Subject: Handling robot for our rental fleet

Hello,

We rent out machine-tending cells to metalworking shops and need a floor-standing six-axis robot arm with its own stand and gripper. We would take 300 a year. Each one moves to a new customer several times a year and is run by people who didn't choose it, so it gets knocks, crashes and little care.

It must carry 6 kg at the tool flange, gripper included, and reach 1.5 m from the base axis to the wrist centre. Customers also fix up to 10 kg of their own equipment to the elbow. The parts weigh up to 4 kg and are 55 to 65 mm wide. They lie 0.5 to 1.2 m above the floor, up to 1.2 m out, and are gripped from above. The arm should cover 300° round its base, make a loaded half turn in 2 s and repeat within 0.1 mm.

The shops have cutting-fluid mist, so we need IP54. Our control cabinets feed 200 V servo drives, and 0.6 MPa air is on hand. The tool flange must be ISO 9409-1-40-4-M6, because our other tools use it. The stand is anchored to concrete. Floor space, plugs included, is 1.1 by 1.4 m, and the whole unit must stay under 300 kg for our lifting gear.

The arm must hold its pose when power fails. If the base axis runs past its range at full speed, no large piece may break. Our technicians must be able to change any motor at the customer's site and find the zero position again without measuring equipment.

We are aiming at 9,000 euros a unit, without the cabinet.

Regards,
Fleet purchasing

**Design reasoning**

**What the shoulder has to hold**

The hardest static case is the arm stretched out level with everything on it. I estimate 16 kg of upper arm at 0.34 m from the shoulder, 17 kg of elbow at 0.73 m, the customer's 10 kg at 0.74 m, 10 kg of forearm at 1.2 m, 2.3 kg of wrist at 1.4 m and 6 kg of payload at 1.6 m. That is 50 kg m, or about 490 N m. The elbow sees about 135 N m in the same way.

The reach comes from 140 mm between axis 1 and the shoulder, a 680 mm upper arm, and a forearm 690 mm long and offset by 120 mm: 140 + 680 + √(690² + 120²) = 1,520 mm.

The pick heights settle the stand. The gripper's pads lie 206 mm beyond the wrist centre, so a part at 1.2 m puts the wrist at 1.41 m. With the shoulder 410 mm above the floor, that point is about 1.45 m from it, and the arm spans only 1.38 m. A 340 mm stand raises the shoulder to 750 mm, and the distance falls to 1.25 m.

**Where the motors go**

I could keep the elbow's motor on the turret and drive it through a parallel link. The motor weighs 3.1 kg, so carrying it at the elbow costs 3.1 × 9.81 × 0.68 = 21 N m. A link would cost a crank, a rod with its bearings and some of the range to save that. The motor rides in the elbow.

Axis 1 is different, because the lines must pass through it. A motor on the axis would push them outside, where they get torn off. I put it 100 mm to the side. A 21-tooth pinion drives a 79-tooth gear on a hollow cycloidal reducer, 122:1 in all.

Two wrist motors at the elbow would need three shafts inside one another. I lay them across the forearm instead, with belts of 480 and 620 mm. The different lengths set the motors 70 mm apart, side by side in one room. Their leads then have to pass through axis 4, so that reducer is hollow too.

The drives compare as follows, with gravity loads at the joint and ratings limited by reducer or motor:

- Axis 1 has no gravity load. I estimate 85 kg m² of inertia with the motor's own, so 6 rad/s² takes 510 N m. That is just above the 490 rated, but it lasts only 0.4 s, and the peak is 1,225.
- Axis 2 needs 490 of 600 N m, and axis 3 needs 135 of 167 N m.
- Axis 5 holds 6 kg at up to 0.22 m, 13 N m, plus about 1 for the wrist itself, of 17 N m. Axis 4 sees the same load and has 39 N m.
- Axis 6 carries the part 72 mm off its centre. With the gripper that is about 4.7 of 7 N m.

At full joint speed the motors turn at about 2,860, 2,720, 3,430, 4,770, 5,000 and 4,580 rpm. Their limits are 3,000, 3,000, 5,000, 6,000, 6,000 and 6,000. Every motor has a spring-applied brake.

**Iron below, aluminium above**

At 300 a year, dies for castings this large would not pay, and a welded arm would need jigs and still have to be machined. Sand casting gives me bosses, bearing seats and closed sections from cheap patterns, at the price of 3 mm machining stock and drafted walls. The base and turret are ductile iron, since they hardly load the drives. The upper arm, elbow and fork are A356; iron with the same walls would weigh 2.7 times as much and overload axis 2.

The upper arm is a closed box, 114 by 60 mm with 7 mm walls, cast on one core from hub to hub. Its section modulus at mid-length, with the rounded corners, is about 55,000 mm³. Even the full 1,500 N m shoulder peak gives only some 27 MPa there, against a fatigue strength of about 60 MPa after T6 heat treatment, which the model doesn't call for yet.

The stand is laser-cut, bent sheet and sawn tube, welded. Its top plate is drilled after welding, so distortion doesn't shift the holes for the robot's screws and pins.

**Fifteen lines through a turning joint**

Axis 1 turns 170° each way. Robot cable rated for 360° a metre therefore needs 0.47 m of free length, but the two grommets are only 236 mm apart in height. I let the lines make one slack loop round the inside of the column before they rise through the cable tube. That gives at least 0.6 m, or 283° a metre. The lines lie greased and untied, so that each can twist alone.

The harness then makes a visible loop behind the turret and enters the upper arm on axis 2. Saddles, grommets, glands or a connector hold it on both sides of each of axes 1 to 4. The gripper's lines cross axes 5 and 6 in one free loop. The wrist's leads unplug inside the elbow, behind an access cover.

**Crashes and lost zeros**

Axis 1 runs a polyurethane dog on a steel core against a steel block half a degree beyond its range. I size the block for 40 kN, an estimate for the stretched arm at full speed. It stands in a 10 mm deep pocket, which takes the shear. The dog strikes 22 mm above the root of its head, which sees 40,000 × 22 / (26 × 22² / 6) = 420 MPa, above the yield of normalised C45. The block may bend, and two screws change it. Before release it must be of quenched and tempered 42CrMo4, which yields at 650 MPa or more; it is still drawn in C45. Axes 2 and 3 have cast lugs with a dog and a buffer.

For zeroing, axes 1, 3, 4 and 6 have a notch in both links for one 5 mm key. Axis 2 has a pointer and a hole in the arm, and axis 5 takes a 4 mm pin. Reducers are centred by pilots and clocked by diamond pins, so a replacement goes back at the same angle.

**The gripper**

I buy a pneumatic gripper that closes from 72 to 50 mm. At 160 N a finger and a friction of 0.4 it holds 128 N. A 4 kg part in the half turn above needs about 70 N. Oil can halve the friction, and then the fingers hold only 64 N and may throw the part. So before release the gripper must give way to one with the same stroke and twofold hold on oily parts, 2 × 70 / (2 × 0.2) = 350 N a finger. The part leaves 2 kg of the payload, and the bar with its spacer and valves takes about 0.8, so the new gripper may weigh 1.2 kg; whether one that light can be bought is still to be checked. The bar stands on a 20 mm spacer so that its valve passes the forearm when the wrist is bent square.

**Putting it together**

The first reducer goes into the turret, and the turret onto the base, bolted from below. The axis 1 loop is laid from below before the column goes on the stand. Then come motor 1, the shoulder, the upper arm, the elbow as a unit, the neck, fork and wrist. The covers and the gripper come last. Five of the motors come out by a few screws, their plugs and, at the wrist, a belt once any cover is off, with the arm propped where it would drop. Motor 4 is the slow one. It comes out on its plate, after the access and rear covers, the plugs, the belt and the drive tube's pulley, and the contacts must first leave the wrist's socket, which is too wide for the pulley's 25 mm bearing. Cycloidal reducers have a grease nipple on one side and an outlet plug on the other.

**Check against the email**

- Payload 6 kg and 10 kg at the elbow: met by calculation on every axis with this gripper, using estimated masses; axes 5 and 6 have to be worked out again with the stronger one, once its weight is known. The tilting moment on reducer 1, about 1.8 kN m at peak, must still be confirmed with its supplier.
- Reach: met, 1,520 mm. Pick heights: met; 1.2 m out, the wrist is 1.06 m from the shoulder for a part at 0.5 m and 1.25 m for one at 1.2 m, of 1.38 m.
- Part width: met with this gripper, 50 to 72 mm. Grip on oily parts: not met with this gripper, because at a friction of 0.2 the part would slip in a fast turn; the stronger one is to be tested.
- Swing: met, 340°. Half turn: 180/140 + 0.4 = 1.7 s, met by calculation.
- Repeatability: to be tested.
- IP54: to be tested. Joints have O-rings or lip seals, but metal-to-metal covers and slit grommets depend on liquid gasket.
- Supply (200 V motors), air (gripper rated at 0.5 MPa) and flange (four M6 on a 40 mm circle): met. Anchoring: four holes for M16 anchors, whose pull and shear in a crash have to be worked out for the customer's concrete.
- Floor space: met, 0.92 by 1.25 m with the plugs.
- Mass: about 256 kg by estimate; to be weighed.
- Holding without power: brakes on all six axes; to be tested under load.
- Overrun: to be tested; the stop block is expected to bend as drawn. First the blow itself must be calculated, with its stresses in the block's screws, the base's pocket, the turret's lug and the upper arm, bent sideways.
- Motor change and zeroing on site: provided for on all axes, though motor 4 means taking a connector's contacts out; to be tried by a technician.
- Cost: not costed; quotes are needed to compare with the 9,000 euros. Sand castings, the sheet-metal stand, and the like wrist motors, pulleys and side covers serve it.

The weak spots stay open. The harness loop behind the turret and the air hose on the arm can snag; both must get a guard against knocks, which the model lacks. A torn hose would let the part drop, so a pilot-operated non-return valve in the gripper's closing port keeps the fingers closed; how long that holds is to be tested. Air to the opening port releases it through a 4 mm hose, and so does a button, for work on the gripper. The model still has the gripper with 160 N a finger. With this gripper, axis 5 must stay within 90° when the valve's end points at the forearm, and axis 6 within half a turn each way.

design.py (build123d, millimetres) builds the pieces and their assembly, and ends with product, the parts list, where each made piece names the folder of its shop programs. Its other words: bodies: what moves as one, the first standing still; joins: how the copies of a body hold; joints: a tree, each at 0 in the pose drawn; stops: copies that meet at the end of a range; couples: gears, screws, belts and cables; cables: drawn only; order: each copy with the way it comes from, and how far; show: about six seconds of the product at work; stands: false if it is held, hung or bolted down; mounted: what a wall, door or bench holds; in_place: wound, tied or threaded where it sits; carries: the load of its use; yearly: how many are made in a year; spec: the ratings, loads, sizes and flows of such a product; drives: what moves each axis; tools: tool points with their payload; unit: two parts of one bought reducer or screw. Part 1 of 5:

FILE: design.py
"""Six-axis industrial arm, 6 kg, 1.5 m reach, on its stand, with a gripper bar.

Each link has a frame: x forward, y to the left, z up in the zero pose. Castings are drawn in their link's frame.
"""

import functools
import math
from bisect import bisect
from itertools import accumulate
from typing import NamedTuple

from build123d import *


# ---------------------------------------------------------------- axes

STAND_H = 340
SHOULDER = (140, 410)  # axis 2: forward of axis 1, above the mounting face
UPPER = 680  # axis 2 to axis 3
OFFSET = 120  # axis 3 to axis 4
FORE = 690  # axis 3 to the wrist centre, along axis 4
HAND = 100  # wrist centre to the tool flange's face
POSE = (70, -18, 26.5, 0, 81.5, 0)
RANGES = ((-170, 170), (-85, 155), (-90, 80), (-210, 210), (-130, 130), (-2700, 2700))
SPEEDS = (140, 160, 170, 450, 375, 550)  # degrees a second
OVERRUN = 3  # the hard stops of axes 2 and 3 stand this many degrees beyond the range; that of axis 1 half a degree
PAYLOAD = 6  # kg

FLOOR = Location()
BASE = Pos(0, 0, STAND_H) * Rot(0, 0, 90)
TURRET = BASE * Rot(0, 0, POSE[0])
ARM = TURRET * Pos(SHOULDER[0], 0, SHOULDER[1]) * Rot(0, POSE[1], 0)
ELBOW = ARM * Pos(0, 0, UPPER) * Rot(0, POSE[2], 0)
FOREARM = ELBOW * Pos(0, 0, OFFSET) * Rot(POSE[3], 0, 0)
WRIST = FOREARM * Pos(FORE, 0, 0) * Rot(0, POSE[4], 0)
FLANGE = WRIST * Rot(POSE[5], 0, 0)

# ---------------------------------------------------------------- holes, bores and bolted joints

PITCH = {2: 0.4, 3: 0.5, 4: 0.7, 5: 0.8, 6: 1, 8: 1.25, 10: 1.5, 12: 1.75, 14: 1, 16: 2, 20: 1.5, 25: 1.5, 32: 1.5}  # 14 and 20 to 32: the fine threads of fittings
TAP_DRILL = {3: 2.5, 4: 3.3, 5: 4.2, 6: 5, 8: 6.8, 10: 8.5, 12: 10.2, 14: 13, 16: 14, 20: 18.5, 25: 23.5}
CLEARANCE = {3: 3.4, 4: 4.5, 5: 5.5, 6: 6.6, 8: 9, 10: 11, 12: 13.5, 16: 18}
COUNTERBORE = {3: 6, 4: 8, 5: 10, 6: 11, 8: 15, 10: 18}
CAP_HEAD = {3: (5.5, 2.5), 4: (7, 3), 5: (8.5, 4), 6: (10, 5), 8: (13, 6), 10: (16, 8), 12: (18, 10), 16: (24, 14)}  # ISO 4762: across, key
BUTTON_HEAD = {4: (7.6, 2.2, 2.5), 5: (9.5, 2.75, 3), 8: (14, 4.4, 5)}  # ISO 7380: across, high, key
HEX_HEAD = {6: (10, 4)}  # ISO 4017: across flats, high
WASHER = {4: (4.3, 9, 0.8), 5: (5.3, 10, 1), 6: (6.4, 12, 1.6), 10: (10.5, 20, 2), 12: (13, 24, 2.5), 16: (17, 30, 3)}  # ISO 7089
POINT, JIG_POINT = 140, 118  # drills' point angle, on the mill and in a jig
CLAMP_SINK = (CLEARANCE[12], 5)  # room for a clamping screw's head: across, deep
LEAD_IN = 0.5  # chamfer at every seat and spigot
EDGE_BREAK = 0.3  # cut edges that a hand meets are broken so much before painting, by hand where no program does it; the zero notches stay crisp
SPOT_DEPTH = 1.5  # of the spot face under a small screw's head, through the cast skin
STOCK = 3  # machining stock on castings
DRAFT = 1.2  # walls lean this much from the parting
PRESS = 0.02  # seats of dowels and bearing rings are this much under size
PLAY = 0.02  # the large milled seats are cut to the middle of H7
SLIDE = 0.01  # play of a bearing ring that slides
FLOAT = 0.3  # a steadying bearing's outer ring slides, and stands this far off a shoulder: the reducer's own bearing locates the shaft
DIAMOND_LAND, DIAMOND_PLAY = 0.2, 0.05  # a diamond pin's lands, as a share of its diameter, and its head's play: its hole may lie 0.12 nearer or further
DIAMOND_COLLAR, DIAMOND_SEAT = (1, 1), (1.5, 1.2)  # its collar, shut in between the two pieces, and the collar's counterbore: how much wider than the pin, and how deep
FIT = True  # marks a step of a bore that centres something: H7
WAYS = {"+X": (1, 0, 0), "-X": (-1, 0, 0), "+Y": (0, 1, 0), "-Y": (0, -1, 0), "+Z": (0, 0, 1), "-Z": (0, 0, -1)}
FLIP = Rot(180, 0, 0)


def facing(out, level, u=0, v=0):
    """A place on the face at that level, with z along out. u and v are the two other axes, in the order x, y, z."""
    origin = {"X": (level, u, v), "Y": (u, level, v), "Z": (u, v, level)}[out[1]]
    return Location(Plane(origin, (0, 1, 0) if out[1] == "X" else (1, 0, 0), WAYS[out]))


def on(out, level, places):
    return [facing(out, level, *place) for place in places]


def polar(r, angle, centre=(0, 0)):
    return (centre[0] + r * math.cos(math.radians(angle)), centre[1] + r * math.sin(math.radians(angle)))


def ring(pcd, count, first=0, centre=(0, 0)):
    return [polar(pcd / 2, first + 360 * k / count, centre) for k in range(count)]


def corners(du, dv, centre=(0, 0)):
    return [(centre[0] + a * du / 2, centre[1] + b * dv / 2) for a, b in ((1, 1), (-1, 1), (-1, -1), (1, -1))]


def radial(r, angle, z):
    """A place on a cylinder about z, with its own z pointing outward."""
    return Rot(0, 0, angle) * Pos(r, 0, z) * Rot(0, 90, 0)


def slope(length, angle=DRAFT):
    return length * math.tan(math.radians(angle))


class Holes(NamedTuple):
    """Like holes. seats: their mouths. core: depth of the drilled hole under a blind thread or a reamed length. sunk: a counterbore (d, depth)."""

    seats: list
    kind: str
    d: float
    depth: float
    core: float = 0
    sunk: tuple = ()
    point: float = POINT

    @property
    def drill(self):
        return TAP_DRILL[self.d] if self.kind == "tap" else round(self.d - 0.2, 1) if self.kind == "ream" else self.d

    def profile(self):
        r, core = self.d / 2, self.drill / 2
        mouth = [(self.sunk[0] / 2, 0), (self.sunk[0] / 2, -self.sunk[1]), (r, -self.sunk[1])] if self.sunk else [(r, 0)]
        foot = [(core, -self.depth), (core, -self.core), (0, -self.core - slope(core, 90 - self.point / 2))] if self.core else [(0, -self.depth)]
        return list(dict.fromkeys([(0, 0), *mouth, (r, -self.depth), *foot]))


def tapped(seats, m, depth, blind=True):
    return Holes(seats, "tap", m, depth, depth + 2 * PITCH[m] if blind else 0)


def clamp_holes(seats, level, through):
    """Holes that a casting is screwed down by for milling; the screws' heads are sunk under the level, so far in, that is cut."""
    return [Holes(seats, "drill", CLEARANCE[6], through), Holes(seats, "drill", CLAMP_SINK[0], level + CLAMP_SINK[1], level + CLAMP_SINK[1], point=JIG_POINT)]


class Bolts(NamedTuple):
    """A set of screws. seats: under the heads. grip: from there to the tapped piece. through: that piece's thickness, if it is tapped through."""

    seats: list
    m: int
    length: float
    grip: float
    sunk: float = 0
    through: float = 0
    head: str = "ISO4762"

    def within(self, place):
        return self._replace(seats=[place.inverse() * seat for seat in self.seats])

    def lowered(self, by):
        return [seat * Pos(0, 0, -by) for seat in self.seats]

    @property
    def clearance(self):
        return Holes(self.lowered(-self.sunk), "drill", CLEARANCE[self.m], self.sunk + self.grip, sunk=(COUNTERBORE[self.m], self.sunk) if self.sunk else ())

    @property
    def thread(self):
        depth = self.through or math.ceil(self.length - self.grip + 1.5 * PITCH[self.m])
        return tapped(self.lowered(self.grip), self.m, depth, not self.through)

    @property
    def places(self):
        return [(seat.position.X, seat.position.Y) for seat in self.seats]


class Pins(NamedTuple):
    """Dowels that clock a joint. seats: in the face of the piece that they are pressed into, by half their length; the other piece slides on.
    relief: a diamond pin's head is relieved along this angle."""

    seats: list
    d: float
    length: float
    relief: float | None = None

    def within(self, place):
        return self._replace(seats=[place.inverse() * seat for seat in self.seats])

    def holes(self, seats, d, through):
        return Holes(seats, "ream", d, through) if through else Holes(seats, "ream", d, self.length / 2 + 1, self.length / 2 + 2.5)

    def tight(self, through=0):
        return self.holes(self.seats, self.d - PRESS, through)._replace(sunk=() if self.relief is None else (self.d + DIAMOND_SEAT[0], DIAMOND_SEAT[1]))

    def sliding(self, through=0):
        return self.holes([seat * FLIP for seat in self.seats], self.d, through)


def diamond(out, level, place, d, length, pilot=(0, 0)):
    """A pin that only clocks a joint: it is relieved toward the pilot or round dowel that locates it, so that their distance needn't match."""
    seat = facing(out, level, *place)
    x, y, _ = (seat.inverse() * facing(out, level, *pilot)).position
    return Pins([seat], d, length, math.degrees(math.atan2(y, x)))


def pin_pair(out, level, places, d, length):
    """A round dowel that locates, and a diamond pin that clocks."""
    return Pins(on(out, level, places[:1]), d, length), diamond(out, level, places[1], d, length, places[0])


class Notch(NamedTuple):
    """Half of a zero mark: a slot in a machined face, from at out through the rim along x. At the axis's zero one key enters the notches of both links."""

    at: Location
    length: float


NOTCH_W, NOTCH_DEPTH = 5, 3


def notch(face, angle, r, rim):
    return Notch(face * Rot(0, 0, angle) * Pos(r, 0), rim - r)


class Bore(NamedTuple):
    """A stepped bore at a mouth: (d, depth, fit) for each step. Fits have a lead-in."""

    at: Location
    steps: list

    def profile(self):
        points, top = [(0, 0)], 0
        for d, depth, fit in self.steps:
            points += [(d / 2 + LEAD_IN, -top), (d / 2, -top - LEAD_IN)] if fit else [(d / 2, -top)]
            points.append((d / 2, -depth))
            top = depth
        return [*points, (0, -top)]

    def cored(self, count):
        """The core that leaves stock in the first steps, from well outside the mouth."""
        ends = [(d - 2 * STOCK, STOCK - depth) for d, depth, _ in self.steps[:count]]
        return [(d, start, end) for (d, end), start in zip(ends, [4 * STOCK] + [end for _, end in ends])]


def bore(out, level, centre, *steps):
    """Steps as (d, the level at which it ends) or (d, level, FIT)."""
    return Bore(facing(out, level, *centre), [(d, abs(end - level), bool(fit)) for d, end, *fit in steps])


class Groove(NamedTuple):
    """The room of an O-ring of that bore, squeezed 23%: a face groove, or the corner of a seat."""

    at: Location
    ring: float
    cord: float = 3
    width: float = 4
    depth: float = 2.3

    def profile(self):
        inner, outer = (self.ring + self.cord - self.width) / 2, (self.ring + self.cord + self.width) / 2
        return [(inner, 0), (outer, 0), (outer, -self.depth), (inner, -self.depth)]

    @property
    def seat(self):
        return self.at * Pos(0, 0, -self.depth / 2)


CORD_2, CORD_1_5 = (2, 2.5, 1.55), (1.5, 2.1, 1.15)  # cord, width, depth


class Saddle(NamedTuple):
    """A screwed tie mount with its tie. The bundle runs along y, and the tie lies toward +y from the screw."""

    bundle: float
    high: float  # of the bundle's middle

    def eye(self, at):
        return at * facing("+Y", SADDLE_REACH, 0, self.high)


SADDLE_W, SADDLE_TAB, SADDLE_REACH, TIE_W, TIE_T = 10, 1.6, 11, 5, 1.4


def saddle_bolts(seats, length=8, through=0):
    return Bolts([at * Pos(0, 0, SADDLE_TAB) for at in seats], 4, length, SADDLE_TAB, through=through, head="ISO7380")


PLUG_M, PLUG_L, PLUG_WASHER = 8, 12, (8.2, 14, 1)  # a grease plug seals on a soft copper washer, DIN 7603 A, renewed at each filling
PLUG_SPOT = (18, 2)  # the washer's seat in a cast wall, left bare of paint: across, deep


def grease_plugs(seats, sunk=0, through=0):
    """Plugs on their washers. sunk: the depth of the spot faces under the seats."""
    return Bolts([at * Pos(0, 0, PLUG_WASHER[2] - sunk) for at in seats], PLUG_M, PLUG_L, PLUG_WASHER[2], through=through, head="ISO7380")


def groups(pcd, angles, centre=(0, 0)):
    """Two opposite groups of screws, which leave a way for the harness between them."""
    return [polar(pcd / 2, angle + turn, centre) for turn in (0, 180) for angle in angles]


# ---------------------------------------------------------------- bought drives, to catalogue sizes


class Plug(NamedTuple):
    """An angled plug. z = 0 is its socket's face, and its lead leaves toward +y. No two kinds mate."""

    name: str
    across: float
    high: float  # of the lead
    reach: float
    rise: float  # of the socket
    size: float  # a round plug's thread, or the width of a flat one's tongue
    depth: float
    grams: float
    flat: bool = False

    @property
    def screws(self):
        """A flat plug's two captive M2 screws."""
        return [Pos(side * (self.across / 2 - 2), 0) for side in (1, -1)]


LARGE_PLUG = Plug("angled circular power plug M23, 4 x 40 A 630 V and 2 brake contacts", 27, 22, 27, 5, 23, 6, 110)
LARGE_ENCODER_PLUG = Plug("angled circular encoder plug M17, 9 contacts, screened", 21, 20, 27, 5, 17, 6, 45)
SMALL_PLUG = Plug("low-profile servo power plug IP67 with two captive screws, 4 x 15 A 250 V and 2 brake contacts", 20, 7, 20, 1.5, 11, 4, 12, True)
SMALL_ENCODER_PLUG = Plug("low-profile servo encoder plug IP67 with two captive screws, 7 contacts, screened", 16, 6, 18, 1.5, 7, 3, 8, True)
SENSOR_PLUG = Plug("angled valve plug M12 A-coded, 4 x 4 A", 15, 20, 30, 0, 12, 4, 20)
LARGE_PLUGS, SMALL_PLUGS = (LARGE_PLUG, LARGE_ENCODER_PLUG), (SMALL_PLUG, SMALL_ENCODER_PLUG)


class Motor(NamedTuple):
    """z = 0 is the flange's face; the shaft points to +z, the sockets to +x, or to the corner beside it."""

    name: str
    frame: float
    corner: float
    flange: float
    pilot: tuple  # d, height
    pcd: float
    m: int
    body: float
    lengths: tuple  # to the end of the stator, the brake, the encoder
    cap: float
    shaft: tuple  # d, shoulder, length
    key: float  # its length; 0: a flat
    plugs: tuple  # power, encoder
    grams: tuple  # stator, rotor, brake, encoder
    turns: tuple = (180, 180)  # of its plugs
    on_corner: bool = False

    def screws(self, count=4):
        return ring(self.pcd, count, 45)

    @property
    def relief(self):
        """Across the body's corners, which are cut back to pass the screws."""
        return self.pcd - CAP_HEAD[self.m][0] - 3

    def sockets(self):
        (power, encoder), (across, angle) = self.plugs, (self.relief, 45) if self.on_corner else (self.body, 0)
        seats = radial(across / 2 + power.rise, angle, power.across / 2 + 2.5 - self.lengths[0]), radial(self.cap / 2 + encoder.rise, angle, -sum(self.lengths[1:]) / 2)
        return [seat * Rot(0, 0, turn) for seat, turn in zip(seats, self.turns)]


SERVO = "AC servo motor 200 V {} with shaft seal, 24 V brake and 17-bit absolute encoder that reads its thermal protector"
MOTOR1 = Motor(SERVO.format("1.2 kW 5.7 N m, 3000 rpm at most, 130 frame,"), 130, 165, 12, (110, 6), 145, 8, 120, (98, 128, 160), 96, (22, 8, 58), 40, LARGE_PLUGS, (4100, 1500, 1100, 300))
MOTOR2 = Motor(SERVO.format("2 kW 9.5 N m, 3000 rpm at most, 130 frame,"), 130, 165, 12, (110, 6), 145, 8, 120, (148, 184, 216), 96, (22, 8, 58), 40, LARGE_PLUGS, (6100, 2300, 1300, 300), (125, 130))
MOTOR3 = Motor(SERVO.format("750 W 2.4 N m, 5000 rpm at most, 80 frame,"), 80, 104, 8, (70, 3), 90, 6, 78, (88, 120, 144), 64, (19, 5, 35), 22, SMALL_PLUGS, (1750, 600, 600, 150))
MOTOR4 = Motor(SERVO.format("400 W 1.27 N m, 6000 rpm at most, 60 frame with tapped flange,"), 60, 80, 8, (50, 3), 70, 5, 60, (80, 110, 132), 52, (14, 4, 30), 0, SMALL_PLUGS, (980, 330, 350, 100), (0, 0), True)
MOTOR5 = Motor(SERVO.format("100 W 0.32 N m, 6000 rpm at most, 40 frame with tapped flange,"), 40, 54, 6, (30, 2.5), 46, 4, 40, (56, 82, 102), 38, (8, 3, 25), 0, SMALL_PLUGS, (360, 90, 190, 60))
KEY, KEY_SEAT, KEYWAY = 6, 3.5, 2.8  # DIN 6885: width, depth in the shaft, depth in the hub
FLAT = 0.5  # depth of a set screw's flat


class Reducer(NamedTuple):
    """z = 0 is the output's face, and the unit lies below it. Each part is a list of rounds (d, from, to)."""

    name: str
    ratio: float
    case: list
    output: list
    input: list
    hollow: float
    grams: tuple

    @property
    def pilot(self):
        return self.case[0][0]

    @property
    def flange(self):
        return self.case[1][0]


REDUCER1 = Reducer("hollow cycloidal reducer RV-50C 32.54:1 with angular-contact main bearings and lip seal", 32.54, [(182, -6, -62), (222, -20, -46)],
                   [(150, 0, -68), (170, -22, -44)], [(62, -8, -68.5), (70, -30, -40), (96, -68.5, -75), (60 + PRESS / 2, -75, -102.5)], 52, (6000, 7700, 900))
REDUCER2 = Reducer("cycloidal reducer RV-60N 102.17:1 with angular-contact main bearings and lip seal", 102.17, [(150, -6, -62), (183, -20, -44)],
                   [(130, 0, -62), (142, -22, -42), (120, -62, -68)], [(24, -8, -20), (36, -20, -80)], 0, (3400, 5500, 300))
REDUCER3 = Reducer("cycloidal reducer RV-20E 121:1 with angular-contact main bearings and lip seal", 121, [(118, -6, -52), (145, -16, -36)],
                   [(100, 0, -52), (110, -18, -34), (94, -52, -58)], [(18, -12, -28), (30, -28, -69)], 0, (1800, 2900, 140))
REDUCER4 = Reducer("hollow strain wave reducer size 25 50:1 with crossed-roller bearing and lip seals", 50, [(90, -5, -49), (110, -13, -27)],
                   [(80, 0, -26), (85, -12, -22)], [(35, -2, -50), (62, -30, -42), (48, -50, -69)], 29, (750, 450, 300))
REDUCER5 = Reducer("strain wave reducer size 17 80:1 with crossed-roller bearing and lip seals", 80, [(62, -5, -26), (80, -14, -22)],
                   [(50, 0, -16), (56, -8, -13)], [(14, -12, -27), (40, -18, -23), (8, -27, -47)], 0, (320, 190, 70))
REDUCER6 = Reducer("strain wave reducer size 14 50:1 with crossed-roller bearing and lip seals", 50, [(54, -2, -37), (72, -12, -20), (30, -37, -46)],
                   [(40, 0, -18), (47, -7, -13)], [(14, -14, -53), (34, -22, -30), (10, -53, -74)], 0, (330, 140, 70))
RUN = 0.05  # play between the parts of a unit
BEARINGS = {"6812": (60, 78, 10, 104), "6807": (35, 47, 7, 29), "6705": (25, 32, 4, 7), "6900": (10, 22, 6, 10)}  # bore, outside, width, grams


class Pulley(NamedTuple):
    """A stock HTD 5M pulley. z = 0 is the hub's end; a groove and the set screw lie on +x."""

    teeth: int
    bore: float
    hub: float
    screw: tuple  # set screw: thread, length
    cheeks: bool = True

    @property
    def r(self):
        return self.teeth * BELT_PITCH / (2 * math.pi) - PITCH_LINE

    @property
    def hole(self):
        return tapped([radial(self.hub / 2, 0, HUB_L / 2 + 0.5)], self.screw[0], (self.hub - self.bore) / 2 + 1, False)

    @property
    def screw_seat(self):
        return radial(self.bore / 2 - FLAT + self.screw[1], 0, HUB_L / 2 + 0.5)


class Belt(NamedTuple):
    """An endless HTD 5M belt round a pulley at the origin and a second one on +x."""

    first: Pulley
    second: Pulley
    length: int

    @property
    def centres(self):
        straight = self.length - (self.first.teeth + self.second.teeth) * BELT_PITCH / 2
        return (straight + math.sqrt(straight ** 2 - 8 * (self.first.r - self.second.r) ** 2)) / 4


BELT_PITCH, PITCH_LINE, BELT_W, BELT_BACK = 5, 0.57, 9, 1.5
BELT_TOOTH, GROOVE = (3.05, 2.06), (1.65, 2.16, 0.48)  # HTD 5M. Tooth: width, height. Groove: radius, depth, radius at the tips
BELT_TAKE_UP = 2  # a motor slides out so far to tension its belt
HUB_L, CHEEK_T, CHEEK_H, TRACK_W = 8, 1.5, 2, 10
PULLEY_L = HUB_L + 2 * CHEEK_T + TRACK_W
BELT_Z = HUB_L + CHEEK_T + (TRACK_W - BELT_W) / 2
WRIST_PULLEY, MOTOR_PULLEY, TUBE_PULLEY = Pulley(24, 8, 20, (4, 6)), Pulley(22, 14, 28, (4, 6)), Pulley(28, BEARINGS["6705"][1] - PRESS, 40, (4, 4), False)
BELT4, BELT5, BELT6 = Belt(TUBE_PULLEY, MOTOR_PULLEY, 245), Belt(WRIST_PULLEY, WRIST_PULLEY, 480), Belt(WRIST_PULLEY, WRIST_PULLEY, 620)


def slide(slack):
    """Length and middle of the slots in which a motor slides: in by slack to take its belt, and out to tension it."""
    return slack + BELT_TAKE_UP, (BELT_TAKE_UP - slack) / 2


# ---------------------------------------------------------------- stand

SOLE, SOLE_HOLE = (528, 420, 12), 200
ANCHORS = corners(200, 360)  # M16 floor anchors
PEDESTAL_W, PEDESTAL_T, PEDESTAL_R = 290, 6, 10  # wall
TOP_W, TOP_T = 300, 20
PEDESTAL_H = STAND_H - TOP_T - SOLE[2]
RAIL_W, RAIL_H, RAIL_WALL, RAIL_R, RAIL_Y = 120, 160, 4, 8, (-150, 950)
RAIL_X = (PEDESTAL_W + RAIL_W) / 2
FOOT_H, FOOT_T, FOOT_R = 215, 3, 24
WIDE_FOOT, WIDE_FOOT_Y = (400, 195), 60  # along the rail, across
NARROW_FOOT, NARROW_FOOT_Y = (200, 165), (400, 835)

# ---------------------------------------------------------------- base

FOOT_W, FOOT_PLATE, FOOT_CORNER = 290, 20, 25
BASE_PARTING, BASE_TOP, BASE_ROOF = 12, 206, 168
COLUMN_R, BASE_WALL = 117, 11  # wall
BOX_X, BOX_W, BOX_TOP = -228, 180, 148
BOX_WALL = 16
BOX_ROOM = (BOX_W - 2 * BOX_WALL, 108)
BOX_MID = (BASE_PARTING + BOX_TOP) / 2
FOOT_SEAT = FOOT_PLATE - 2
FOOT_BOLTS = Bolts(on("+Z", FOOT_SEAT + WASHER[16][2], corners(240, 240)), 16, 40, FOOT_SEAT + WASHER[16][2], through=TOP_T)
FOOT_SPOTS = Holes(on("+Z", FOOT_PLATE, FOOT_BOLTS.places), "spot", 34, FOOT_PLATE - FOOT_SEAT)
FOOT_DOWEL, FOOT_DOWELS = 10, [(0, 133), (0, -133)]
FOOT_PINS = pin_pair("+Z", 0, FOOT_DOWELS, FOOT_DOWEL, 30)
R1_Z = 188  # reducer 1
R1_AT = facing("-Z", R1_Z)
R1_MOUTH = (64, 0, REDUCER1.input[0][1] - 1)  # the carrier's bore lays the input sleeve's end bare, for the anvil when its bearing is pressed on
TUBE1 = (48, 42, 298)  # outside, inside, top
BASE_SEAT = bore("+Z", BASE_TOP, (0, 0), (REDUCER1.pilot + 4, R1_Z + 4), (REDUCER1.output[0][0] + PLAY, R1_Z, FIT), (82, R1_Z - 3), (TUBE1[0], BASE_ROOF, FIT))
BASE_GROOVE = Groove(facing("+Z", R1_Z), 90)  # inside the screws, so that no grease reaches their holes
R1_OUTPUT_BOLTS = Bolts(on("-Z", BASE_ROOF, ring(120, 9)), 10, 40, R1_Z - BASE_ROOF)
ROOF_SPOTS = Holes(R1_OUTPUT_BOLTS.seats, "spot", 22, WASHER[10][2])
R1_OUTPUT_PIN = diamond("+Z", R1_Z, polar(60, 180), 8, 20)
# Grease goes in at a nipple on each reducer's input side, and out on its output side, where the plug is taken out while filling
OUTLET_ANGLE, OUTLET_R, OUTLET_Z = 20, 36, 178
OUTLET_WELL = Holes(on("+Z", R1_Z - 3, [polar(OUTLET_R, OUTLET_ANGLE)]), "drill", 8, 11, 11)
OUTLET_SPOT = Holes([radial(COLUMN_R, OUTLET_ANGLE, OUTLET_Z)], "spot", PLUG_SPOT[0], slope(OUTLET_Z - BASE_PARTING) + PLUG_SPOT[1])
BASE_OUTLET = grease_plugs(OUTLET_SPOT.seats, OUTLET_SPOT.depth)
ZERO1_ANGLE = 121
BASE_NOTCH = notch(facing("+Z", BASE_TOP), ZERO1_ANGLE, 106, COLUMN_R)
# Axis 1's stop stands in a pocket, which takes the shear; it is sized for 40 kN, the blow of the stretched arm at full speed
DOG1_R, STOP_L, STOP_W, STOP_Z = 152, (66, 26), (36, 22), (BOX_TOP, 174, 204)  # foot and head; z: seat, step, top
STOP_X, STOP_CORNER, STOP_POCKET, STOP_PLAY = 1 - DOG1_R, 7, 10, 0.06
STOP_PAD, STOP_BOSS_Z = (STOP_X - 42, -116, 56), 124  # from, to, width
STOP_BOLTS = Bolts(on("+Z", STOP_Z[1], [(STOP_X - 22, 0), (STOP_X + 22, 0)]), 10, 45, STOP_Z[1] - STOP_Z[0], through=STOP_Z[0] - STOP_BOSS_Z)
VENT_M, VENT_W, VENT_L = 20, 27, 10
VENT_AT = Rot(0, 0, 212) * Pos(COLUMN_R, 0, BASE_PARTING) * Rot(0, -DRAFT, 0) * facing("+X", 0, 0, 154)
GASKET_T, GASKET_GAP = 1.5, 1.3  # free and squeezed; 50 Shore A
GASKET_SEAT = Pos(0, 0, (GASKET_GAP - GASKET_T) / 2)
PANEL_T, PANEL = 4, (170, 130)
PANEL_AT = facing("-X", BOX_X - GASKET_GAP, 0, BOX_MID) * Rot(0, 0, 180)
PANEL_BOLTS = Bolts([PANEL_AT * Pos(x, y, PANEL_T) for x, y in corners(158, 118)], 5, 14, PANEL_T + GASKET_GAP, head="ISO7380")
SOCKET_PLACES = [(-2, 12), (52, 12)]  # signal, power; size 6B housings
SOCKET_CUT, SOCKET_FLANGE, SOCKET_H, HOOD, GLAND = (35, 50), (44, 80, 4), 24, (43, 60, 42), (26, 20)
SOCKETS = [PANEL_AT * Pos(x, y, PANEL_T) for x, y in SOCKET_PLACES]
SOCKET_BOLTS = Bolts([at * Pos(x, y, SOCKET_FLANGE[2]) for at in SOCKETS for x, y in corners(32, 70)], 4, 8, SOCKET_FLANGE[2], through=PANEL_T)
INSERT_DEPTH = 16
LEFT_WALL = Pos(0, BOX_W / 2, BASE_PARTING) * Rot(DRAFT, 0, 0)
RIGHT_WALL = Pos(0, -BOX_W / 2, BASE_PARTING) * Rot(-DRAFT, 0, 0)
AIR_M, AIR_D = 14, 6
AIR_INLET = LEFT_WALL * facing("+Y", 0, -185, 60)
EARTH_SPOT = Holes([LEFT_WALL * facing("+Y", 0, -205, 44)], "spot", 18, SPOT_DEPTH)  # left bare of paint
EARTH_BOLT = Bolts([EARTH_SPOT.seats[0] * Pos(0, 0, -SPOT_DEPTH)], 6, 35, 0, through=BOX_WALL - SPOT_DEPTH + 1, head="ISO4017")  # threaded to its head
EARTH_AT = EARTH_BOLT.lowered(BOX_WALL - SPOT_DEPTH)[0] * FLIP
LOCK_WASHER, LUG, LUG_REACH, NUT = (6.4, 11, 0.7), (6.4, 12, 0.8), 22, (10, 5.2)
EARTH_BAR, EARTH_WAYS = (82, 12, 8), [(16 + 9 * k, 0) for k in range(7)]  # on the stud: a way for each motor's earth core and one for the upper arm's
EARTH_BAR_AT = EARTH_AT * Pos(0, 0, LOCK_WASHER[2])
EARTH_LUG_AT = EARTH_BAR_AT * Pos(0, 0, EARTH_BAR[2]) * Rot(0, 0, -90)
BATTERY_BOX, BATTERY_T = (76, 116, 71.5), 1.5
BATTERY_AT = RIGHT_WALL * facing("-Y", 0, -184, 68)
BOX_PILLAR, BOARD_PILLAR = BATTERY_BOX[2] - BATTERY_T, 8
BOX_PILLARS = [(8, -47), (8, 47)]
BOARD, BOARD_HOLES = (56, 76, 1.6), corners(48, 68)
CELLS, HOLDER_PEGS = [(-9.5, -19), (9.5, -19)], [(-6, 2.75), (6, 49.2)]  # the holders' plus pins; their fixing holes from there
BATTERY_LEAD, BOARD_SOCKET, LEAD_BUSH = (-14, -46), (-14, -29), (4, 10, 14, 1.5)  # bush: bore, hole, flange, its thickness
BOX_BOLTS = Bolts([BATTERY_AT * Pos(x, y, BATTERY_BOX[2]) for x, y in BOX_PILLARS], 4, 8, BATTERY_T, head="ISO7380")
BOARD_BOLTS = Bolts([BATTERY_AT * Pos(x, y, BOARD_PILLAR + BOARD[2]) for x, y in BOARD_HOLES], 3, 6, BOARD[2])
STUD_L = 6


class Bracket(NamedTuple):
    """An angle that holds the harness in a grommet; its foot lies toward +x."""

    width: float
    height: float
    eye: float  # its height
    hole: float
    key: float = 0  # a round keyway on the foot's side of the hole
    crank: float = 0  # the eye stands so far toward -y

    @property
    def straight(self):
        return CRANK_KNEE - CRANK_R if self.crank else self.height


BRACKET_T, BRACKET_FOOT = 3, 24
CRANK_KNEE, CRANK_R = 20, 6  # a cranked leg runs aside at 45 degrees from this height; radius of its corners
BRACKET_SCREWS = Bolts(on("+Z", BRACKET_T, [(16, -14), (16, 14)]), 5, 12, BRACKET_T)
# Every line through axis 1 is gripped in a hole of its own in two like grommets: the lower stands still, the upper turns with the turret and seals it
SPLIT_GROMMET, GROMMET_KEY = (42, 10, 50, 3), 5  # hole, length in it, flange, its thickness; a round rib takes the harness's twist
GROMMET_SQUEEZE = 0.9  # a side, which closes the slits on the lines
BASE_BRACKET = Bracket(56, 120, 90, SPLIT_GROMMET[0], GROMMET_KEY, 45)  # cranked, so that the harness runs into its loop along the column's wall
BASE_BRACKET_AT = Pos(-66, 0, BASE_ROOF) * Rot(0, 180, 0)
BASE_BRACKET_BOLTS = BRACKET_SCREWS.within(BASE_BRACKET_AT.inverse())
TRUNK_LINES = [6.5, 5, 5.5, 5, 5.5, 5, 5.5, 5, 4.5, 3.5]  # power and encoder of motors 3 to 6, valve, the upper arm's earth
TRUNK_SLOTS, TRUNK_MIDDLE = [(0, 0), *ring(16, 9)], (-4.6, -4.6)
AXIS1_HOLES = [(8, polar(15, 62)), (5, polar(16, 92)), (9, polar(14.5, 20)), (5, polar(16, -12)), (AIR_D, polar(16, 120)),  # motor 1, motor 2, air
               *[(d, (TRUNK_MIDDLE[0] + 1.2 * x, TRUNK_MIDDLE[1] + 1.2 * y)) for d, (x, y) in zip(TRUNK_LINES, TRUNK_SLOTS)]]
# Between the grommets each line lies free for 600 to 650 mm: in a slack loop once round the inside of the column, then up the cable tube
LOOP_POLES = [(35, -BASE_BRACKET.crank, BASE_ROOF - BASE_BRACKET.eye), (-40, -120, 85), (405, -115, 85), (30, 460, -280), (-320, -60, 345), (95, -10, -40), (0, 0, 210), (0, 0, 235)]  # of the Bezier curve along the loop's middle
LOOP_STEPS, LOOP_TAPER = 14, 0.1  # the bundle closes up by this share on its way to the tube
TUBE1_BUSH = (39, TUBE1[1] + 0.1, 46, 2, 8)  # bore, outside, flange, its thickness, length
BASE_JIG_HOLES = [
    tapped([VENT_AT], VENT_M, 20), tapped([AIR_INLET], AIR_M, 18, False), EARTH_BOLT.thread, Holes([BATTERY_AT * Pos(*BATTERY_LEAD)], "drill", LEAD_BUSH[1], 24),
    tapped([BATTERY_AT * Pos(x, y) for x, y in BOX_PILLARS], 4, STUD_L + 2), tapped([BATTERY_AT * Pos(x, y) for x, y in BOARD_HOLES], 3, STUD_L + 1), BASE_BRACKET_BOLTS.thread,
    BASE_OUTLET.thread._replace(core=75)]

# ---------------------------------------------------------------- turret

SKIRT_R, SKIRT_Z, DRUM_R, DECK_Z, DECK_DRAFT = 127, (208, 234), 116, 302, 1.1
MODULE, GEAR_TEETH, PINION_TEETH, BACKLASH = 2, 79, 21, 0.1
MESH_ANGLE = 96
PINION_AT = polar(MODULE * (GEAR_TEETH + PINION_TEETH) / 2, MESH_ANGLE)
GEAR_Z, GEAR_W, GEAR_HUB = R1_Z + 75, 14, (65, 4)
GEAR_AT = Pos(0, 0, GEAR_Z) * Rot(0, 0, MESH_ANGLE)
GEAR_BOLTS = Bolts([GEAR_AT * Pos(x, y, GEAR_W) for x, y in ring(82, 6)], 5, 20, GEAR_W, through=6.5, head="ISO7380")
GEAR_BORE = BEARINGS["6812"][0] + PRESS
ROOF_Z = GEAR_Z + GEAR_W + GEAR_HUB[1]
SEAL1 = (TUBE1[0], 58, 4)
SEAL1_Z = ROOF_Z + BEARINGS["6812"][2] + 1
MOUTH_R, MOUTH_Z = 28, 314  # the boss that holds the upper grommet
MOUTH_KEYWAY = Holes(on("+Z", MOUTH_Z, [(-SPLIT_GROMMET[0] / 2, 0)]), "drill", GROMMET_KEY, SPLIT_GROMMET[1] + 1, SPLIT_GROMMET[1] + 1, point=JIG_POINT)
TURRET_SEAT = bore("-Z", SKIRT_Z[0], (0, 0), (REDUCER1.flange + 1, SKIRT_Z[1]), (REDUCER1.pilot + PLAY, 251, FIT), (170, ROOF_Z),
                   (BEARINGS["6812"][1] + SLIDE, SEAL1_Z - 1 + FLOAT, FIT), (72, SEAL1_Z), (SEAL1[1], SEAL1_Z + SEAL1[2], FIT), (TUBE1[0] + 2, TUBE1[2] + 1), (SPLIT_GROMMET[0], MOUTH_Z))
CASE1_GROOVE = Groove(facing("-Z", SKIRT_Z[1]), 185, *CORD_2)
R1_CASE_BOLTS = Bolts(on("-Z", SKIRT_Z[0] + 10.5, ring(202, 8, MESH_ANGLE + 22.5)), 10, 30, 15.5, 10.5)
R1_CASE_PIN = diamond("-Z", SKIRT_Z[1], polar(102, MESH_ANGLE + 180), 8, 20)
LOBE_R, ADAPTER_SEAT, ADAPTER_SPIGOT = 46, 297, (56, 3)
PINION_SEAT = bore("+Z", DECK_Z + 1, PINION_AT, (2 * LOBE_R + 4, ADAPTER_SEAT), (ADAPTER_SPIGOT[0], 250, FIT))
ADAPTER_W, ADAPTER_CORNER, ADAPTER_T, MOTOR1_Z = 138, 12, 18, 321
ADAPTER_AT = Pos(*PINION_AT, MOTOR1_Z)
ADAPTER_H = MOTOR1_Z - ADAPTER_SEAT
ADAPTER_RECESS = bore("+Z", 0, (0, 0), (MOTOR1.pilot[0], -6.5, FIT), (50, -ADAPTER_H - ADAPTER_SPIGOT[1]))
ADAPTER_GROOVE, COLLAR_GROOVE = Groove(Location(), 118), Groove(facing("-Z", -ADAPTER_H), 84, *CORD_2)
ADAPTER_BOLTS = Bolts(on("+Z", MOTOR1_Z - 13.5, ring(74, 6, MESH_ANGLE + 30, PINION_AT)), 6, 20, ADAPTER_H - 13.5, 7)
MOTOR1_AT = ADAPTER_AT * Rot(0, 180, 0)
MOTOR1_BOLTS = Bolts([ADAPTER_AT * Pos(x, y, MOTOR1.flange) for x, y in MOTOR1.screws()], 8, 25, MOTOR1.flange, through=ADAPTER_T)
PINION_W, PINION_HUB, PINION_L = 16, 34, 51
PINION_TURN = Rot(0, 0, MESH_ANGLE)
PINION_PLACE = Pos(*PINION_AT, MOTOR1_Z - MOTOR1.shaft[1] - PINION_L) * PINION_TURN
ROTOR1_AT = ADAPTER_AT * PINION_TURN * FLIP
END_WASHER = (6.6, 30, 3)
PINION_BOLT = Bolts([PINION_PLACE * Pos(0, 0, -END_WASHER[2]) * FLIP], 6, 16, END_WASHER[2] + 1)

HOUSING_R, HOUSING_Y = 106, -104
ARM_FACE, CARRIER_Y = -108, -112  # on axes 2 and 3 alike
R2_AT = facing("-Y", CARRIER_Y, *SHOULDER)
MOTOR2_Y = -24
CASE2_END = CARRIER_Y - REDUCER2.case[0][2]
CASE2_RING = Groove(facing("-Y", CASE2_END, *SHOULDER), REDUCER2.pilot - 4, *CORD_2)
SHOULDER_SEAT = bore("-Y", HOUSING_Y, SHOULDER, (REDUCER2.flange + 1, -68), (REDUCER2.pilot + PLAY, CASE2_END + CASE2_RING.depth, FIT), (126, -40))  # reducer 2
MOTOR2_SEAT = bore("+Y", 0, SHOULDER, (170, MOTOR2_Y), (MOTOR2.pilot[0], -43, FIT))
MOTOR2_GROOVE = Groove(facing("+Y", MOTOR2_Y, *SHOULDER), 118)
R2_CASE_BOLTS = Bolts(on("-Y", -92, ring(166, 12, 0, SHOULDER)), 8, 35, 24)
R2_CASE_PIN = diamond("-Y", -68, polar(83, 15, SHOULDER), 6, 16, SHOULDER)
MOTOR2_AT = facing("-Y", MOTOR2_Y, *SHOULDER) * Rot(0, 0, -90)
MOTOR2_BOLTS = Bolts(on("+Y", MOTOR2_Y + MOTOR2.flange, ring(MOTOR2.pcd, 4, 45, SHOULDER)), 8, 25, MOTOR2.flange)
INPUT2_AT = R2_AT * Rot(0, 0, -90)
INPUT2_BOLT = Bolts([INPUT2_AT * Pos(0, 0, -8)], 6, 35, 22)
DOG_D, DOG_H, DOG_CORE, DOG_SPIGOT = (28, 32), 20, (20, 22), 6  # hard stops of axes 1 and 2; each one's steel core is let into its link
DOG1_BOLT = Bolts(on("-Z", SKIRT_Z[0] - DOG_H, [(DOG1_R, 0)]), 12, 45, DOG_H, through=SKIRT_Z[1] - SKIRT_Z[0])
DOG1_LUG = (64, 17)  # width at the skirt, radius of its end
DOG2_R, DOG2_ANGLE = 135, 13  # ahead of the arm's centre line
DOG2_HALF = math.degrees(math.asin(DOG_D[1] / 2 / DOG2_R))
LUG2_ANGLES = (90 - (RANGES[1][0] - OVERRUN + DOG2_ANGLE - DOG2_HALF), 90 - (RANGES[1][1] + OVERRUN + DOG2_ANGLE + DOG2_HALF))
POINTER_W, POINTER_T, POINTER_LEG, POINTER_REACH, POINTER_TOP = 26, 5, 47, 107, 569
POINTER_LUG = (24, 559, 20)  # width, top, depth
POINTER_AT = Location(Plane((SHOULDER[0], POINTER_T, POINTER_TOP), (0, 0, -1), (0, -1, 0)))
POINTER_BOLTS = Bolts(on("+Y", POINTER_T, [(SHOULDER[0], 530), (SHOULDER[0], 545)]), 5, 14, POINTER_T)
POINTER_PLACES = [(SHOULDER[0] + x, 537.5) for x in (-7.5, 7.5)]  # a round dowel and a diamond pin
POINTER_PINS = Pins(on("+Y", 0, POINTER_PLACES), 4, 10)
POINTER_PAIR = pin_pair("+Y", 0, POINTER_PLACES, POINTER_PINS.d, POINTER_PINS.length)
BRACKET_AT = Pos(0, 0, DECK_Z) * Rot(DECK_DRAFT, 0, 0) * Rot(0, 0, 45) * Pos(-96, 0, 0)
BRACKET_BOLTS = BRACKET_SCREWS.within(BRACKET_AT.inverse())
GROMMET = (22, 32, 36, 2)  # bore, hole, flanges, their thickness; slit, and closes on the bundle
TURRET_BRACKET = Bracket(48, 66, 42, GROMMET[1])
NIPPLE_M = 6
DECK_PORTS = on("+Z", DECK_Z, [(-76, -4), (76, 14)])  # grease inlets
TURRET_NIPPLES = [*DECK_PORTS, facing("-Y", -43, *SHOULDER) * radial(HOUSING_R - slope(43), 105, 0)]
LOBE_PLUG_ANGLE = 76
LOBE_SPOT = Holes([Pos(*PINION_AT) * radial(LOBE_R, LOBE_PLUG_ANGLE, 258)], "spot", *PLUG_SPOT)
LOBE_PLUG = grease_plugs(LOBE_SPOT.seats, LOBE_SPOT.depth)  # lets the air out of the pinion's room
ZERO_BOLT = Bolts([radial(SKIRT_R, ZERO1_ANGLE, 221)], 8, 8, 0)  # closes the thread that holds the zeroing key of axis 1
SKIRT_NOTCH = notch(facing("-Z", SKIRT_Z[0]), -ZERO1_ANGLE, REDUCER1.flange / 2 - 3, SKIRT_R)
TURRET_JIG_HOLES = [BRACKET_BOLTS.thread, ZERO_BOLT.thread, LOBE_PLUG.thread._replace(core=20), Holes(TURRET_NIPPLES[2:], "tap", NIPPLE_M, 8, 44)]
DECK_PORT_HOLES = Holes(DECK_PORTS, "tap", NIPPLE_M, 8, DECK_Z - ROOF_Z + 1)

# ---------------------------------------------------------------- upper arm

ARM_MID, ARM_HALF, ARM_WALL, ARM_BACK = -140, 30, 7, -172  # wall and far side
HUB_R = (98, 80)
ARM_WIDTHS = [(-HUB_R[0], HUB_R[0]), (8, HUB_R[0]), (70, 84), (140, 66), (230, 59), (400, 57), (540, 60), (620, 72), (UPPER - 8, HUB_R[1]), (UPPER + HUB_R[1], HUB_R[1])]
ARM_ROWS = [(z, -half, half, -ARM_HALF, ARM_HALF, 5, 0) for z, half in ARM_WIDTHS]
ARM_PLANE = Plane((0, ARM_MID, 0), x_dir=(0, 0, 1), z_dir=(0, 1, 0))
HUBS = [(0, 0), (0, UPPER)]
HUB_PAD_R, COVER_PAD_R, HUB_FLOOR, HUB_WINDOW = (78, 64), 66, -130, 106
HUB_SEATS = [bore("+Y", ARM_FACE, hub, (unit.output[0][0] + PLAY, CARRIER_Y, FIT)) for hub, unit in zip(HUBS, (REDUCER2, REDUCER3))]
HUB_GROOVES = [Groove(facing("+Y", CARRIER_Y, *hub), 40) for hub in HUBS]  # inside the screws
HUB_WINDOWS = [bore("-Y", ARM_BACK, hub, (HUB_WINDOW, HUB_FLOOR)) for hub in HUBS]
R2_OUTPUT_BOLTS = Bolts(on("-Y", HUB_FLOOR - WASHER[12][2], groups(80, (-54, -18, 18, 54))), 12, 40, CARRIER_Y - HUB_FLOOR + WASHER[12][2])
R3_OUTPUT_BOLTS = Bolts(on("-Y", HUB_FLOOR - WASHER[10][2], groups(70, (-40, 0, 40), HUBS[1])), 10, 35, CARRIER_Y - HUB_FLOOR + WASHER[10][2])
R2_OUTPUT_PIN, R3_OUTPUT_PIN = (diamond("+Y", CARRIER_Y, (0, hub[1] + z), 6, 16, hub) for z, hub in zip((-56, 42), HUBS))
HUB_CLAMP_PLACES = [polar(36, angle, HUBS[1]) for angle in (72, 108)]  # sunk from both sides; the reducer's flange covers them
HUB_CLAMP_HOLES = [*clamp_holes(on("+Y", ARM_FACE + STOCK, HUB_CLAMP_PLACES), ARM_FACE + STOCK - CARRIER_Y, ARM_FACE - HUB_FLOOR + 2 * STOCK), clamp_holes(on("-Y", HUB_FLOOR - STOCK, HUB_CLAMP_PLACES), STOCK, 0)[1]]
HUB_OUTLETS = grease_plugs(on("-Y", HUB_FLOOR, HUBS), through=CARRIER_Y - HUB_FLOOR)
HUB_SADDLE = Saddle(GROMMET[0], 16)  # one on each hub's floor holds the harness
HUB_SADDLES = [facing("-Y", HUB_FLOOR, *hub) * Rot(0, 0, turn) * Pos(0, 33) for hub, turn in zip(HUBS, (0, 180))]
HUB_SADDLE_BOLTS = saddle_bolts(HUB_SADDLES, 10)
ARM_EARTH_AT = facing("-Y", HUB_FLOOR, 0, -42) * Rot(0, 0, -90)
ARM_EARTH_BOLT = Bolts([ARM_EARTH_AT * Pos(0, 0, LOCK_WASHER[2] + LUG[2])], 6, 12, LOCK_WASHER[2] + LUG[2])
HUB_COVER_D, HUB_COVER_T, HUB_COVER_SCREWS = 128, 3, ring(118, 6)
HUB_COVERS = on("-Y", ARM_BACK, HUBS)
HUB_COVER_BOLTS = Bolts([at * Pos(x, y, HUB_COVER_T) for at in HUB_COVERS for x, y in HUB_COVER_SCREWS], 4, 10, HUB_COVER_T, head="ISO7380")
DOG2_AT = polar(DOG2_R, 90 - DOG2_ANGLE)
DOG2_BOLT = Bolts(on("+Y", ARM_FACE + DOG_H, [DOG2_AT]), 12, 45, DOG_H, through=28)
DOG_SEATS = [bolt.thread._replace(sunk=(core, DOG_SPIGOT + 0.5)) for bolt, core in zip((DOG1_BOLT, DOG2_BOLT), DOG_CORE)]
ZERO_MARK = Holes(on("+Y", ARM_MID + ARM_HALF + 0.5, [(0, POINTER_TOP - POINTER_T / 2 - SHOULDER[1])]), "drill", NOTCH_W, NOTCH_DEPTH, NOTCH_DEPTH)
ARM_NOTCH = notch(facing("+Y", ARM_FACE, *HUBS[1]), -90, 72, HUB_R[1])
CLIP = (10, 1.6, 12, 4.8)  # width, thickness of the tab; the hose's distance from the screw and from the face
CLIPS = on("-Y", ARM_MID - ARM_HALF, [(0, z) for z in (190, 365, 540)])  # hold the air hose
CLIP_BOLTS = Bolts([at * Pos(0, 0, CLIP[1]) for at in CLIPS], 4, 8, CLIP[1], through=ARM_WALL, head="ISO7380")
BUFFER_R, BUFFER_ANGLE, BUFFER_T = (86, 116), 28, 20
BUFFER_AT, BUFFER_PAD_AT = facing("+Y", ARM_FACE, *HUBS[1]), (0, UPPER - 99)
BUFFER_SCREWS = [polar(sum(BUFFER_R) / 2, 90 + a) for a in (-14, 14)]
BUFFER_BUSH = (16, 22, 2)  # steel, so that the screws clamp solid and the polyurethane takes the knock: across, flange, its thickness
BUFFER_BOLTS = Bolts([BUFFER_AT * Pos(x, y, BUFFER_T + BUFFER_BUSH[2]) for x, y in BUFFER_SCREWS], 8, 35, BUFFER_T + BUFFER_BUSH[2], through=19, head="ISO7380")

# ---------------------------------------------------------------- elbow

BARREL_R, ELBOW_Y, ELBOW_WALL, ELBOW_EDGE = 83, (-76, 96), 8, 8  # wall and far side
COLLAR_R = BARREL_R + 0.5
ELBOW_FRONT, ELBOW_CHIN, ELBOW_TOP, ELBOW_REAR, REAR_SILL = 144, 12, 211, -8, 83.5

NOSE_R, NOSE_X, NOSE_FLARE = 72, 250, (87, 160)  # flare: its radius, where it runs out
PAD_X, PAD_W, PAD_TOP = (28, 88), 22, 220  # two ribs on top, tapped for the user's equipment
PAD_HOLES = tapped(on("+Z", PAD_TOP - slope(70), [(x, 70) for x in PAD_X]) + on("+Z", PAD_TOP - slope(50), [(x, -50) for x in PAD_X]), 6, 9)
LUG3_R, LUG3_HALF, LUG3_BACK = (BUFFER_R[1], 104), 5, ELBOW_Y[0] + 4  # hard stops of axis 3, front and rear
LUG3_ANGLES = (RANGES[2][1] + OVERRUN + BUFFER_ANGLE + LUG3_HALF - 90, RANGES[2][0] - OVERRUN - BUFFER_ANGLE - LUG3_HALF + 270)
R3_AT = facing("-Y", CARRIER_Y)
MOTOR3_Y, CAP_Y, CAP_OPENING = -38, 98, 138
CASE3_END = CARRIER_Y - REDUCER3.case[0][2]
CASE3_RING, MOTOR3_RING = Groove(facing("-Y", CASE3_END), REDUCER3.pilot - 4, *CORD_2), Groove(facing("+Y", MOTOR3_Y), MOTOR3.pilot[0], *CORD_1_5)
ELBOW_SEAT = bore("-Y", HOUSING_Y, (0, 0), (REDUCER3.flange + 1, -76), (REDUCER3.pilot + PLAY, CASE3_END + CASE3_RING.depth, FIT), (104, -53), (MOTOR3.pilot[0], MOTOR3_Y, FIT))  # reducer 3
CAP_SEAT = bore("+Y", CAP_Y, (0, 0), (CAP_OPENING, 80, FIT))
MOTOR3_SEAT = bore("+Y", MOTOR3_Y + STOCK + 1, (0, 0), (106, MOTOR3_Y), (MOTOR3_RING.ring + 2 * MOTOR3_RING.width, MOTOR3_Y - MOTOR3_RING.depth))
R3_CASE_BOLTS = Bolts(on("-Y", -96, ring(132, 12)), 6, 30, 20)
R3_CASE_PIN = diamond("-Y", -76, polar(66, 15), 5, 16)
# The casting is screwed down for milling through four sunk holes, which the reducer's flange covers; the rim under the cap is notched for the key
CLAMP_PLACES, CLAMP_NOTCH = ring(135, 4, 75), 16
ELBOW_CLAMP_HOLES = clamp_holes(on("-Y", HOUSING_Y - STOCK, CLAMP_PLACES), -76 - HOUSING_Y + STOCK, MOTOR3_Y - HOUSING_Y + 2 * STOCK)
COLLAR_NOTCH = notch(facing("-Y", HOUSING_Y), 90, REDUCER3.flange / 2 - 3, COLLAR_R)
MOTOR3_AT = facing("-Y", MOTOR3_Y) * Rot(0, 0, 90)
MOTOR3_BOLTS = Bolts(on("+Y", MOTOR3_Y + MOTOR3.flange, MOTOR3.screws()), 6, 16, MOTOR3.flange)
INPUT3_AT = R3_AT * Rot(0, 0, 90)
INPUT3_BOLT = Bolts([INPUT3_AT * Pos(0, 0, -12)], 6, 40, 27)
CAP_D, CAP_H, CAP_WALL, CAP_SPIGOT = 162, 14, 3, 7
CAP_AT = facing("+Y", CAP_Y)
CAP_BOLTS = Bolts([CAP_AT * Pos(x, y, CAP_H - 5) for x, y in ring(149, 4, 45)], 4, 16, CAP_H - 5, 5)
ELBOW_NIPPLES = [facing("-Y", -53.5) * radial(COLLAR_R - slope(50), 195, 0)]
# The plugs and hoses in the box are reached through a window in its right wall; the cover carries the harness's gland and the air union
ACCESS_Y, ACCESS_MID, ACCESS_COVER, ACCESS_WINDOW, ACCESS_CORNER = ELBOW_Y[0] - 5, (70, 146), (128, 102, 5), (104, 78), 12
ACCESS_AT = facing("-Y", ACCESS_Y, *ACCESS_MID)
ACCESS_BOLTS = Bolts([ACCESS_AT * Pos(x, y, ACCESS_COVER[2]) for x, y in [*corners(112, 86), (0, 45), (0, -45)]], 4, 12, ACCESS_COVER[2], head="ISO7380")
HARNESS_GLAND = (32, 36, 22, 12, 5)  # thread, across, height, thread's length, lock nut
HARNESS_GLAND_AT, AIR_ELBOW = (ACCESS_AT * Pos(x, y, ACCESS_COVER[2]) for x, y in ((25, 4), (-32, 24)))
R4_X = 255
R4_AT = facing("+X", R4_X, 0, OFFSET)
NOSE_SEAT = bore("+X", NOSE_X, (0, OFFSET), (REDUCER4.flange + 1, R4_X - 27), (REDUCER4.pilot, 196, FIT))
R4_CASE_BOLTS = Bolts(on("+X", R4_X - 13, ring(100, 8, 22.5, (0, OFFSET))), 5, 25, 14)
R4_CASE_PIN = diamond("+X", R4_X - 27, (50, OFFSET), 4, 12, (0, OFFSET))
NOSE_NOTCH = notch(facing("+X", NOSE_X, 0, OFFSET), 90, REDUCER4.flange / 2 - 3, NOSE_R)
REAR_WINDOW = [(-44, 92), (46, 92), (87, 122), (87, 175), (58, 204), (-44, 204)]
PLATE_T, PLATE_SIZE, PLATE_MID, PLATE_CORNER = 12, (168, 125), (10, 146.5), 10
PLATE_X = ELBOW_REAR - PLATE_T
PLATE_BOLTS = Bolts(on("-X", PLATE_X + 5.5, [(-58, 148), (68, 96)]), 5, 16, PLATE_T - 5.5, 5.5)
PLATE_DOWEL, PLATE_DOWELS = 5, [(-58, 124), (-58, 172)]
PLATE_PINS = pin_pair("-X", ELBOW_REAR, PLATE_DOWELS, PLATE_DOWEL, 14)
BELT4_CENTRES, BELT4_ANGLE, BELT4_SLIDE = BELT4.centres, 45, slide(3)  # the belt slips over the tube's pulley, which has no cheeks
MOTOR4_PLACE = polar(BELT4_CENTRES, BELT4_ANGLE, (0, OFFSET))
BELT4_AT = Location(Plane((PLATE_X, 0, OFFSET), (0, *polar(1, BELT4_ANGLE)), (-1, 0, 0)))
ROTOR4_AT = BELT4_AT * Pos(BELT4_CENTRES, 0, -PLATE_T) * Rot(0, 0, 90)
MOTOR4_AT = ROTOR4_AT * Rot(0, 0, 90)
MOTOR4_RELIEF = bore("-X", ELBOW_REAR, MOTOR4_PLACE, (MOTOR4.corner + 2 * BELT_TAKE_UP + 2, ELBOW_REAR + MOTOR4.flange + 2))
MOTOR4_BOLTS = Bolts([MOTOR4_AT * Pos(x, y, PLATE_T + WASHER[5][2]) for x, y in MOTOR4.screws()], 5, 20, PLATE_T + WASHER[5][2], through=MOTOR4.flange)
TUBE_BEARING_X = PLATE_X + 2
TUBE_BEARING_SEAT = bore("+X", ELBOW_REAR, (0, OFFSET), (BEARINGS["6807"][1] + SLIDE, TUBE_BEARING_X - FLOAT, FIT), (43, PLATE_X))
WRIST_SOCKET_AT, AIR_PLATE = on("-X", PLATE_X, [(-20, 170), (-30, 140)])
WRIST_SOCKET, WRIST_PLUG = (25, 28, 4), (23, 27, 70, 8)  # thread, collar, its height; thread, across, length, thread's length
WRIST_PLUG_AT = WRIST_SOCKET_AT * Pos(0, 0, -PLATE_T - 2) * FLIP
PLATE_FITTING_HOLES = [tapped([WRIST_SOCKET_AT], WRIST_SOCKET[0], PLATE_T, False), tapped([AIR_PLATE], AIR_M, PLATE_T, False)]
PULLEY_END = PLATE_X - PULLEY_L
DRIVE_TUBE_D, DRIVE_TUBE_BORE = 38, 28
DRIVE_TUBE_X = (PULLEY_END + BEARINGS["6705"][2] + FLOAT, PLATE_X, TUBE_BEARING_X + BEARINGS["6807"][2], R4_X - 69, R4_X - 51)  # end, three shoulders, end
GUARD_D, GUARD_WALL, GUARD_X = (46.6, 58, REDUCER4.pilot - 0.4), 2, (DRIVE_TUBE_X[2] + 0.6, 165, 178, 202, R4_X - 49.5)  # keeps the leads off the drive tube: tube, bell, flange
TUBE_TURN = -90  # its set screws point away from the belt and the wrist socket
INPUT4_AT = R4_AT * Rot(0, 0, BELT4_ANGLE + TUBE_TURN)
INPUT4_BORE, INPUT4_SCREW = BEARINGS["6807"][0] + PRESS, (5, 6, -60)  # thread, length, place
TUBE4 = (26, 22, PULLEY_END - 1)  # outside, inside, rear end, which runs in a bearing in the pulley
TUBE4_BUSH = (19, TUBE4[1] + 0.1, 24.6, 2, 8)  # bore, outside, flange, its thickness, length
REAR_COVER_X, REAR_FLANGE_T, REAR_WALL, REAR_TAPER, REAR_CHAMFER = -84, 5, 4, 8, 33
HOOD_SHIFT = 13  # the hood stands toward the motor's side of the flange
REAR_SEAT_T = REAR_FLANGE_T - SPOT_DEPTH  # the flange under its screws' heads
REAR_BOLTS = Bolts(on("-X", PLATE_X - REAR_SEAT_T, corners(144, 101, PLATE_MID)), 5, 25, REAR_SEAT_T + PLATE_T)
ELBOW_JIG_HOLES = [PAD_HOLES, MOTOR3_BOLTS.thread, Holes(ELBOW_NIPPLES, "tap", NIPPLE_M, 8, 49)]

# ---------------------------------------------------------------- forearm

NECK_X, NECK_FLANGE, NECK_D, NECK_BORE, NECK_FLOOR, NECK_FILLET = (252, 350), (116, 277), 84, 56, 267, 5
NECK_SPIGOT = (62, 4)
R4_OUTPUT_BOLTS = Bolts(on("+X", NECK_FLOOR, ring(46, 8)), 5, 20, NECK_FLOOR - R4_X)
R4_OUTPUT_PIN, NECK_PIN = diamond("-X", R4_X, (33, 0), 5, 12), diamond("+X", NECK_X[1], (36.5, 0), 5, 12)
NECK_NOTCH = notch(facing("-X", NECK_X[0]), -90, 52, NECK_FLANGE[0] / 2)
NECK_GROMMET_X, NECK_GROMMET_L = 340, 12  # grips the wrist motors' leads
NECK_GROMMET_HOLES = list(zip(TRUNK_LINES[4:8], [(10, 10), (-10, 10), (-10, -10), (10, -10)]))
TOOL_LINES_AT = facing("+X", 300) * radial(NECK_D / 2, 245, 0)  # outlet for the gripper's lead and hose
TOOL_LINES_HOLE = tapped([TOOL_LINES_AT], 20, 18, False)
TOOL_GLAND = (24, 12, 14)  # across, height, bore
FORK_R, FORK_Y, FORK_CORNER, FORK_GAP, FORK_THROAT = 67, 58, 14, 39, 586
FORK_ROOM = (364, 578, 47, 60, 14)  # from, to, half width, half height, corner
SIDE_WINDOW, FRONT_WINDOW = (402, 560, 32, 12), (74, 84, 16)
FORK_SEAT = bore("-X", NECK_X[1], (0, 0), (NECK_SPIGOT[0], NECK_X[1] + NECK_SPIGOT[1] + 0.5, FIT), (NECK_BORE, FORK_ROOM[0] + 1))
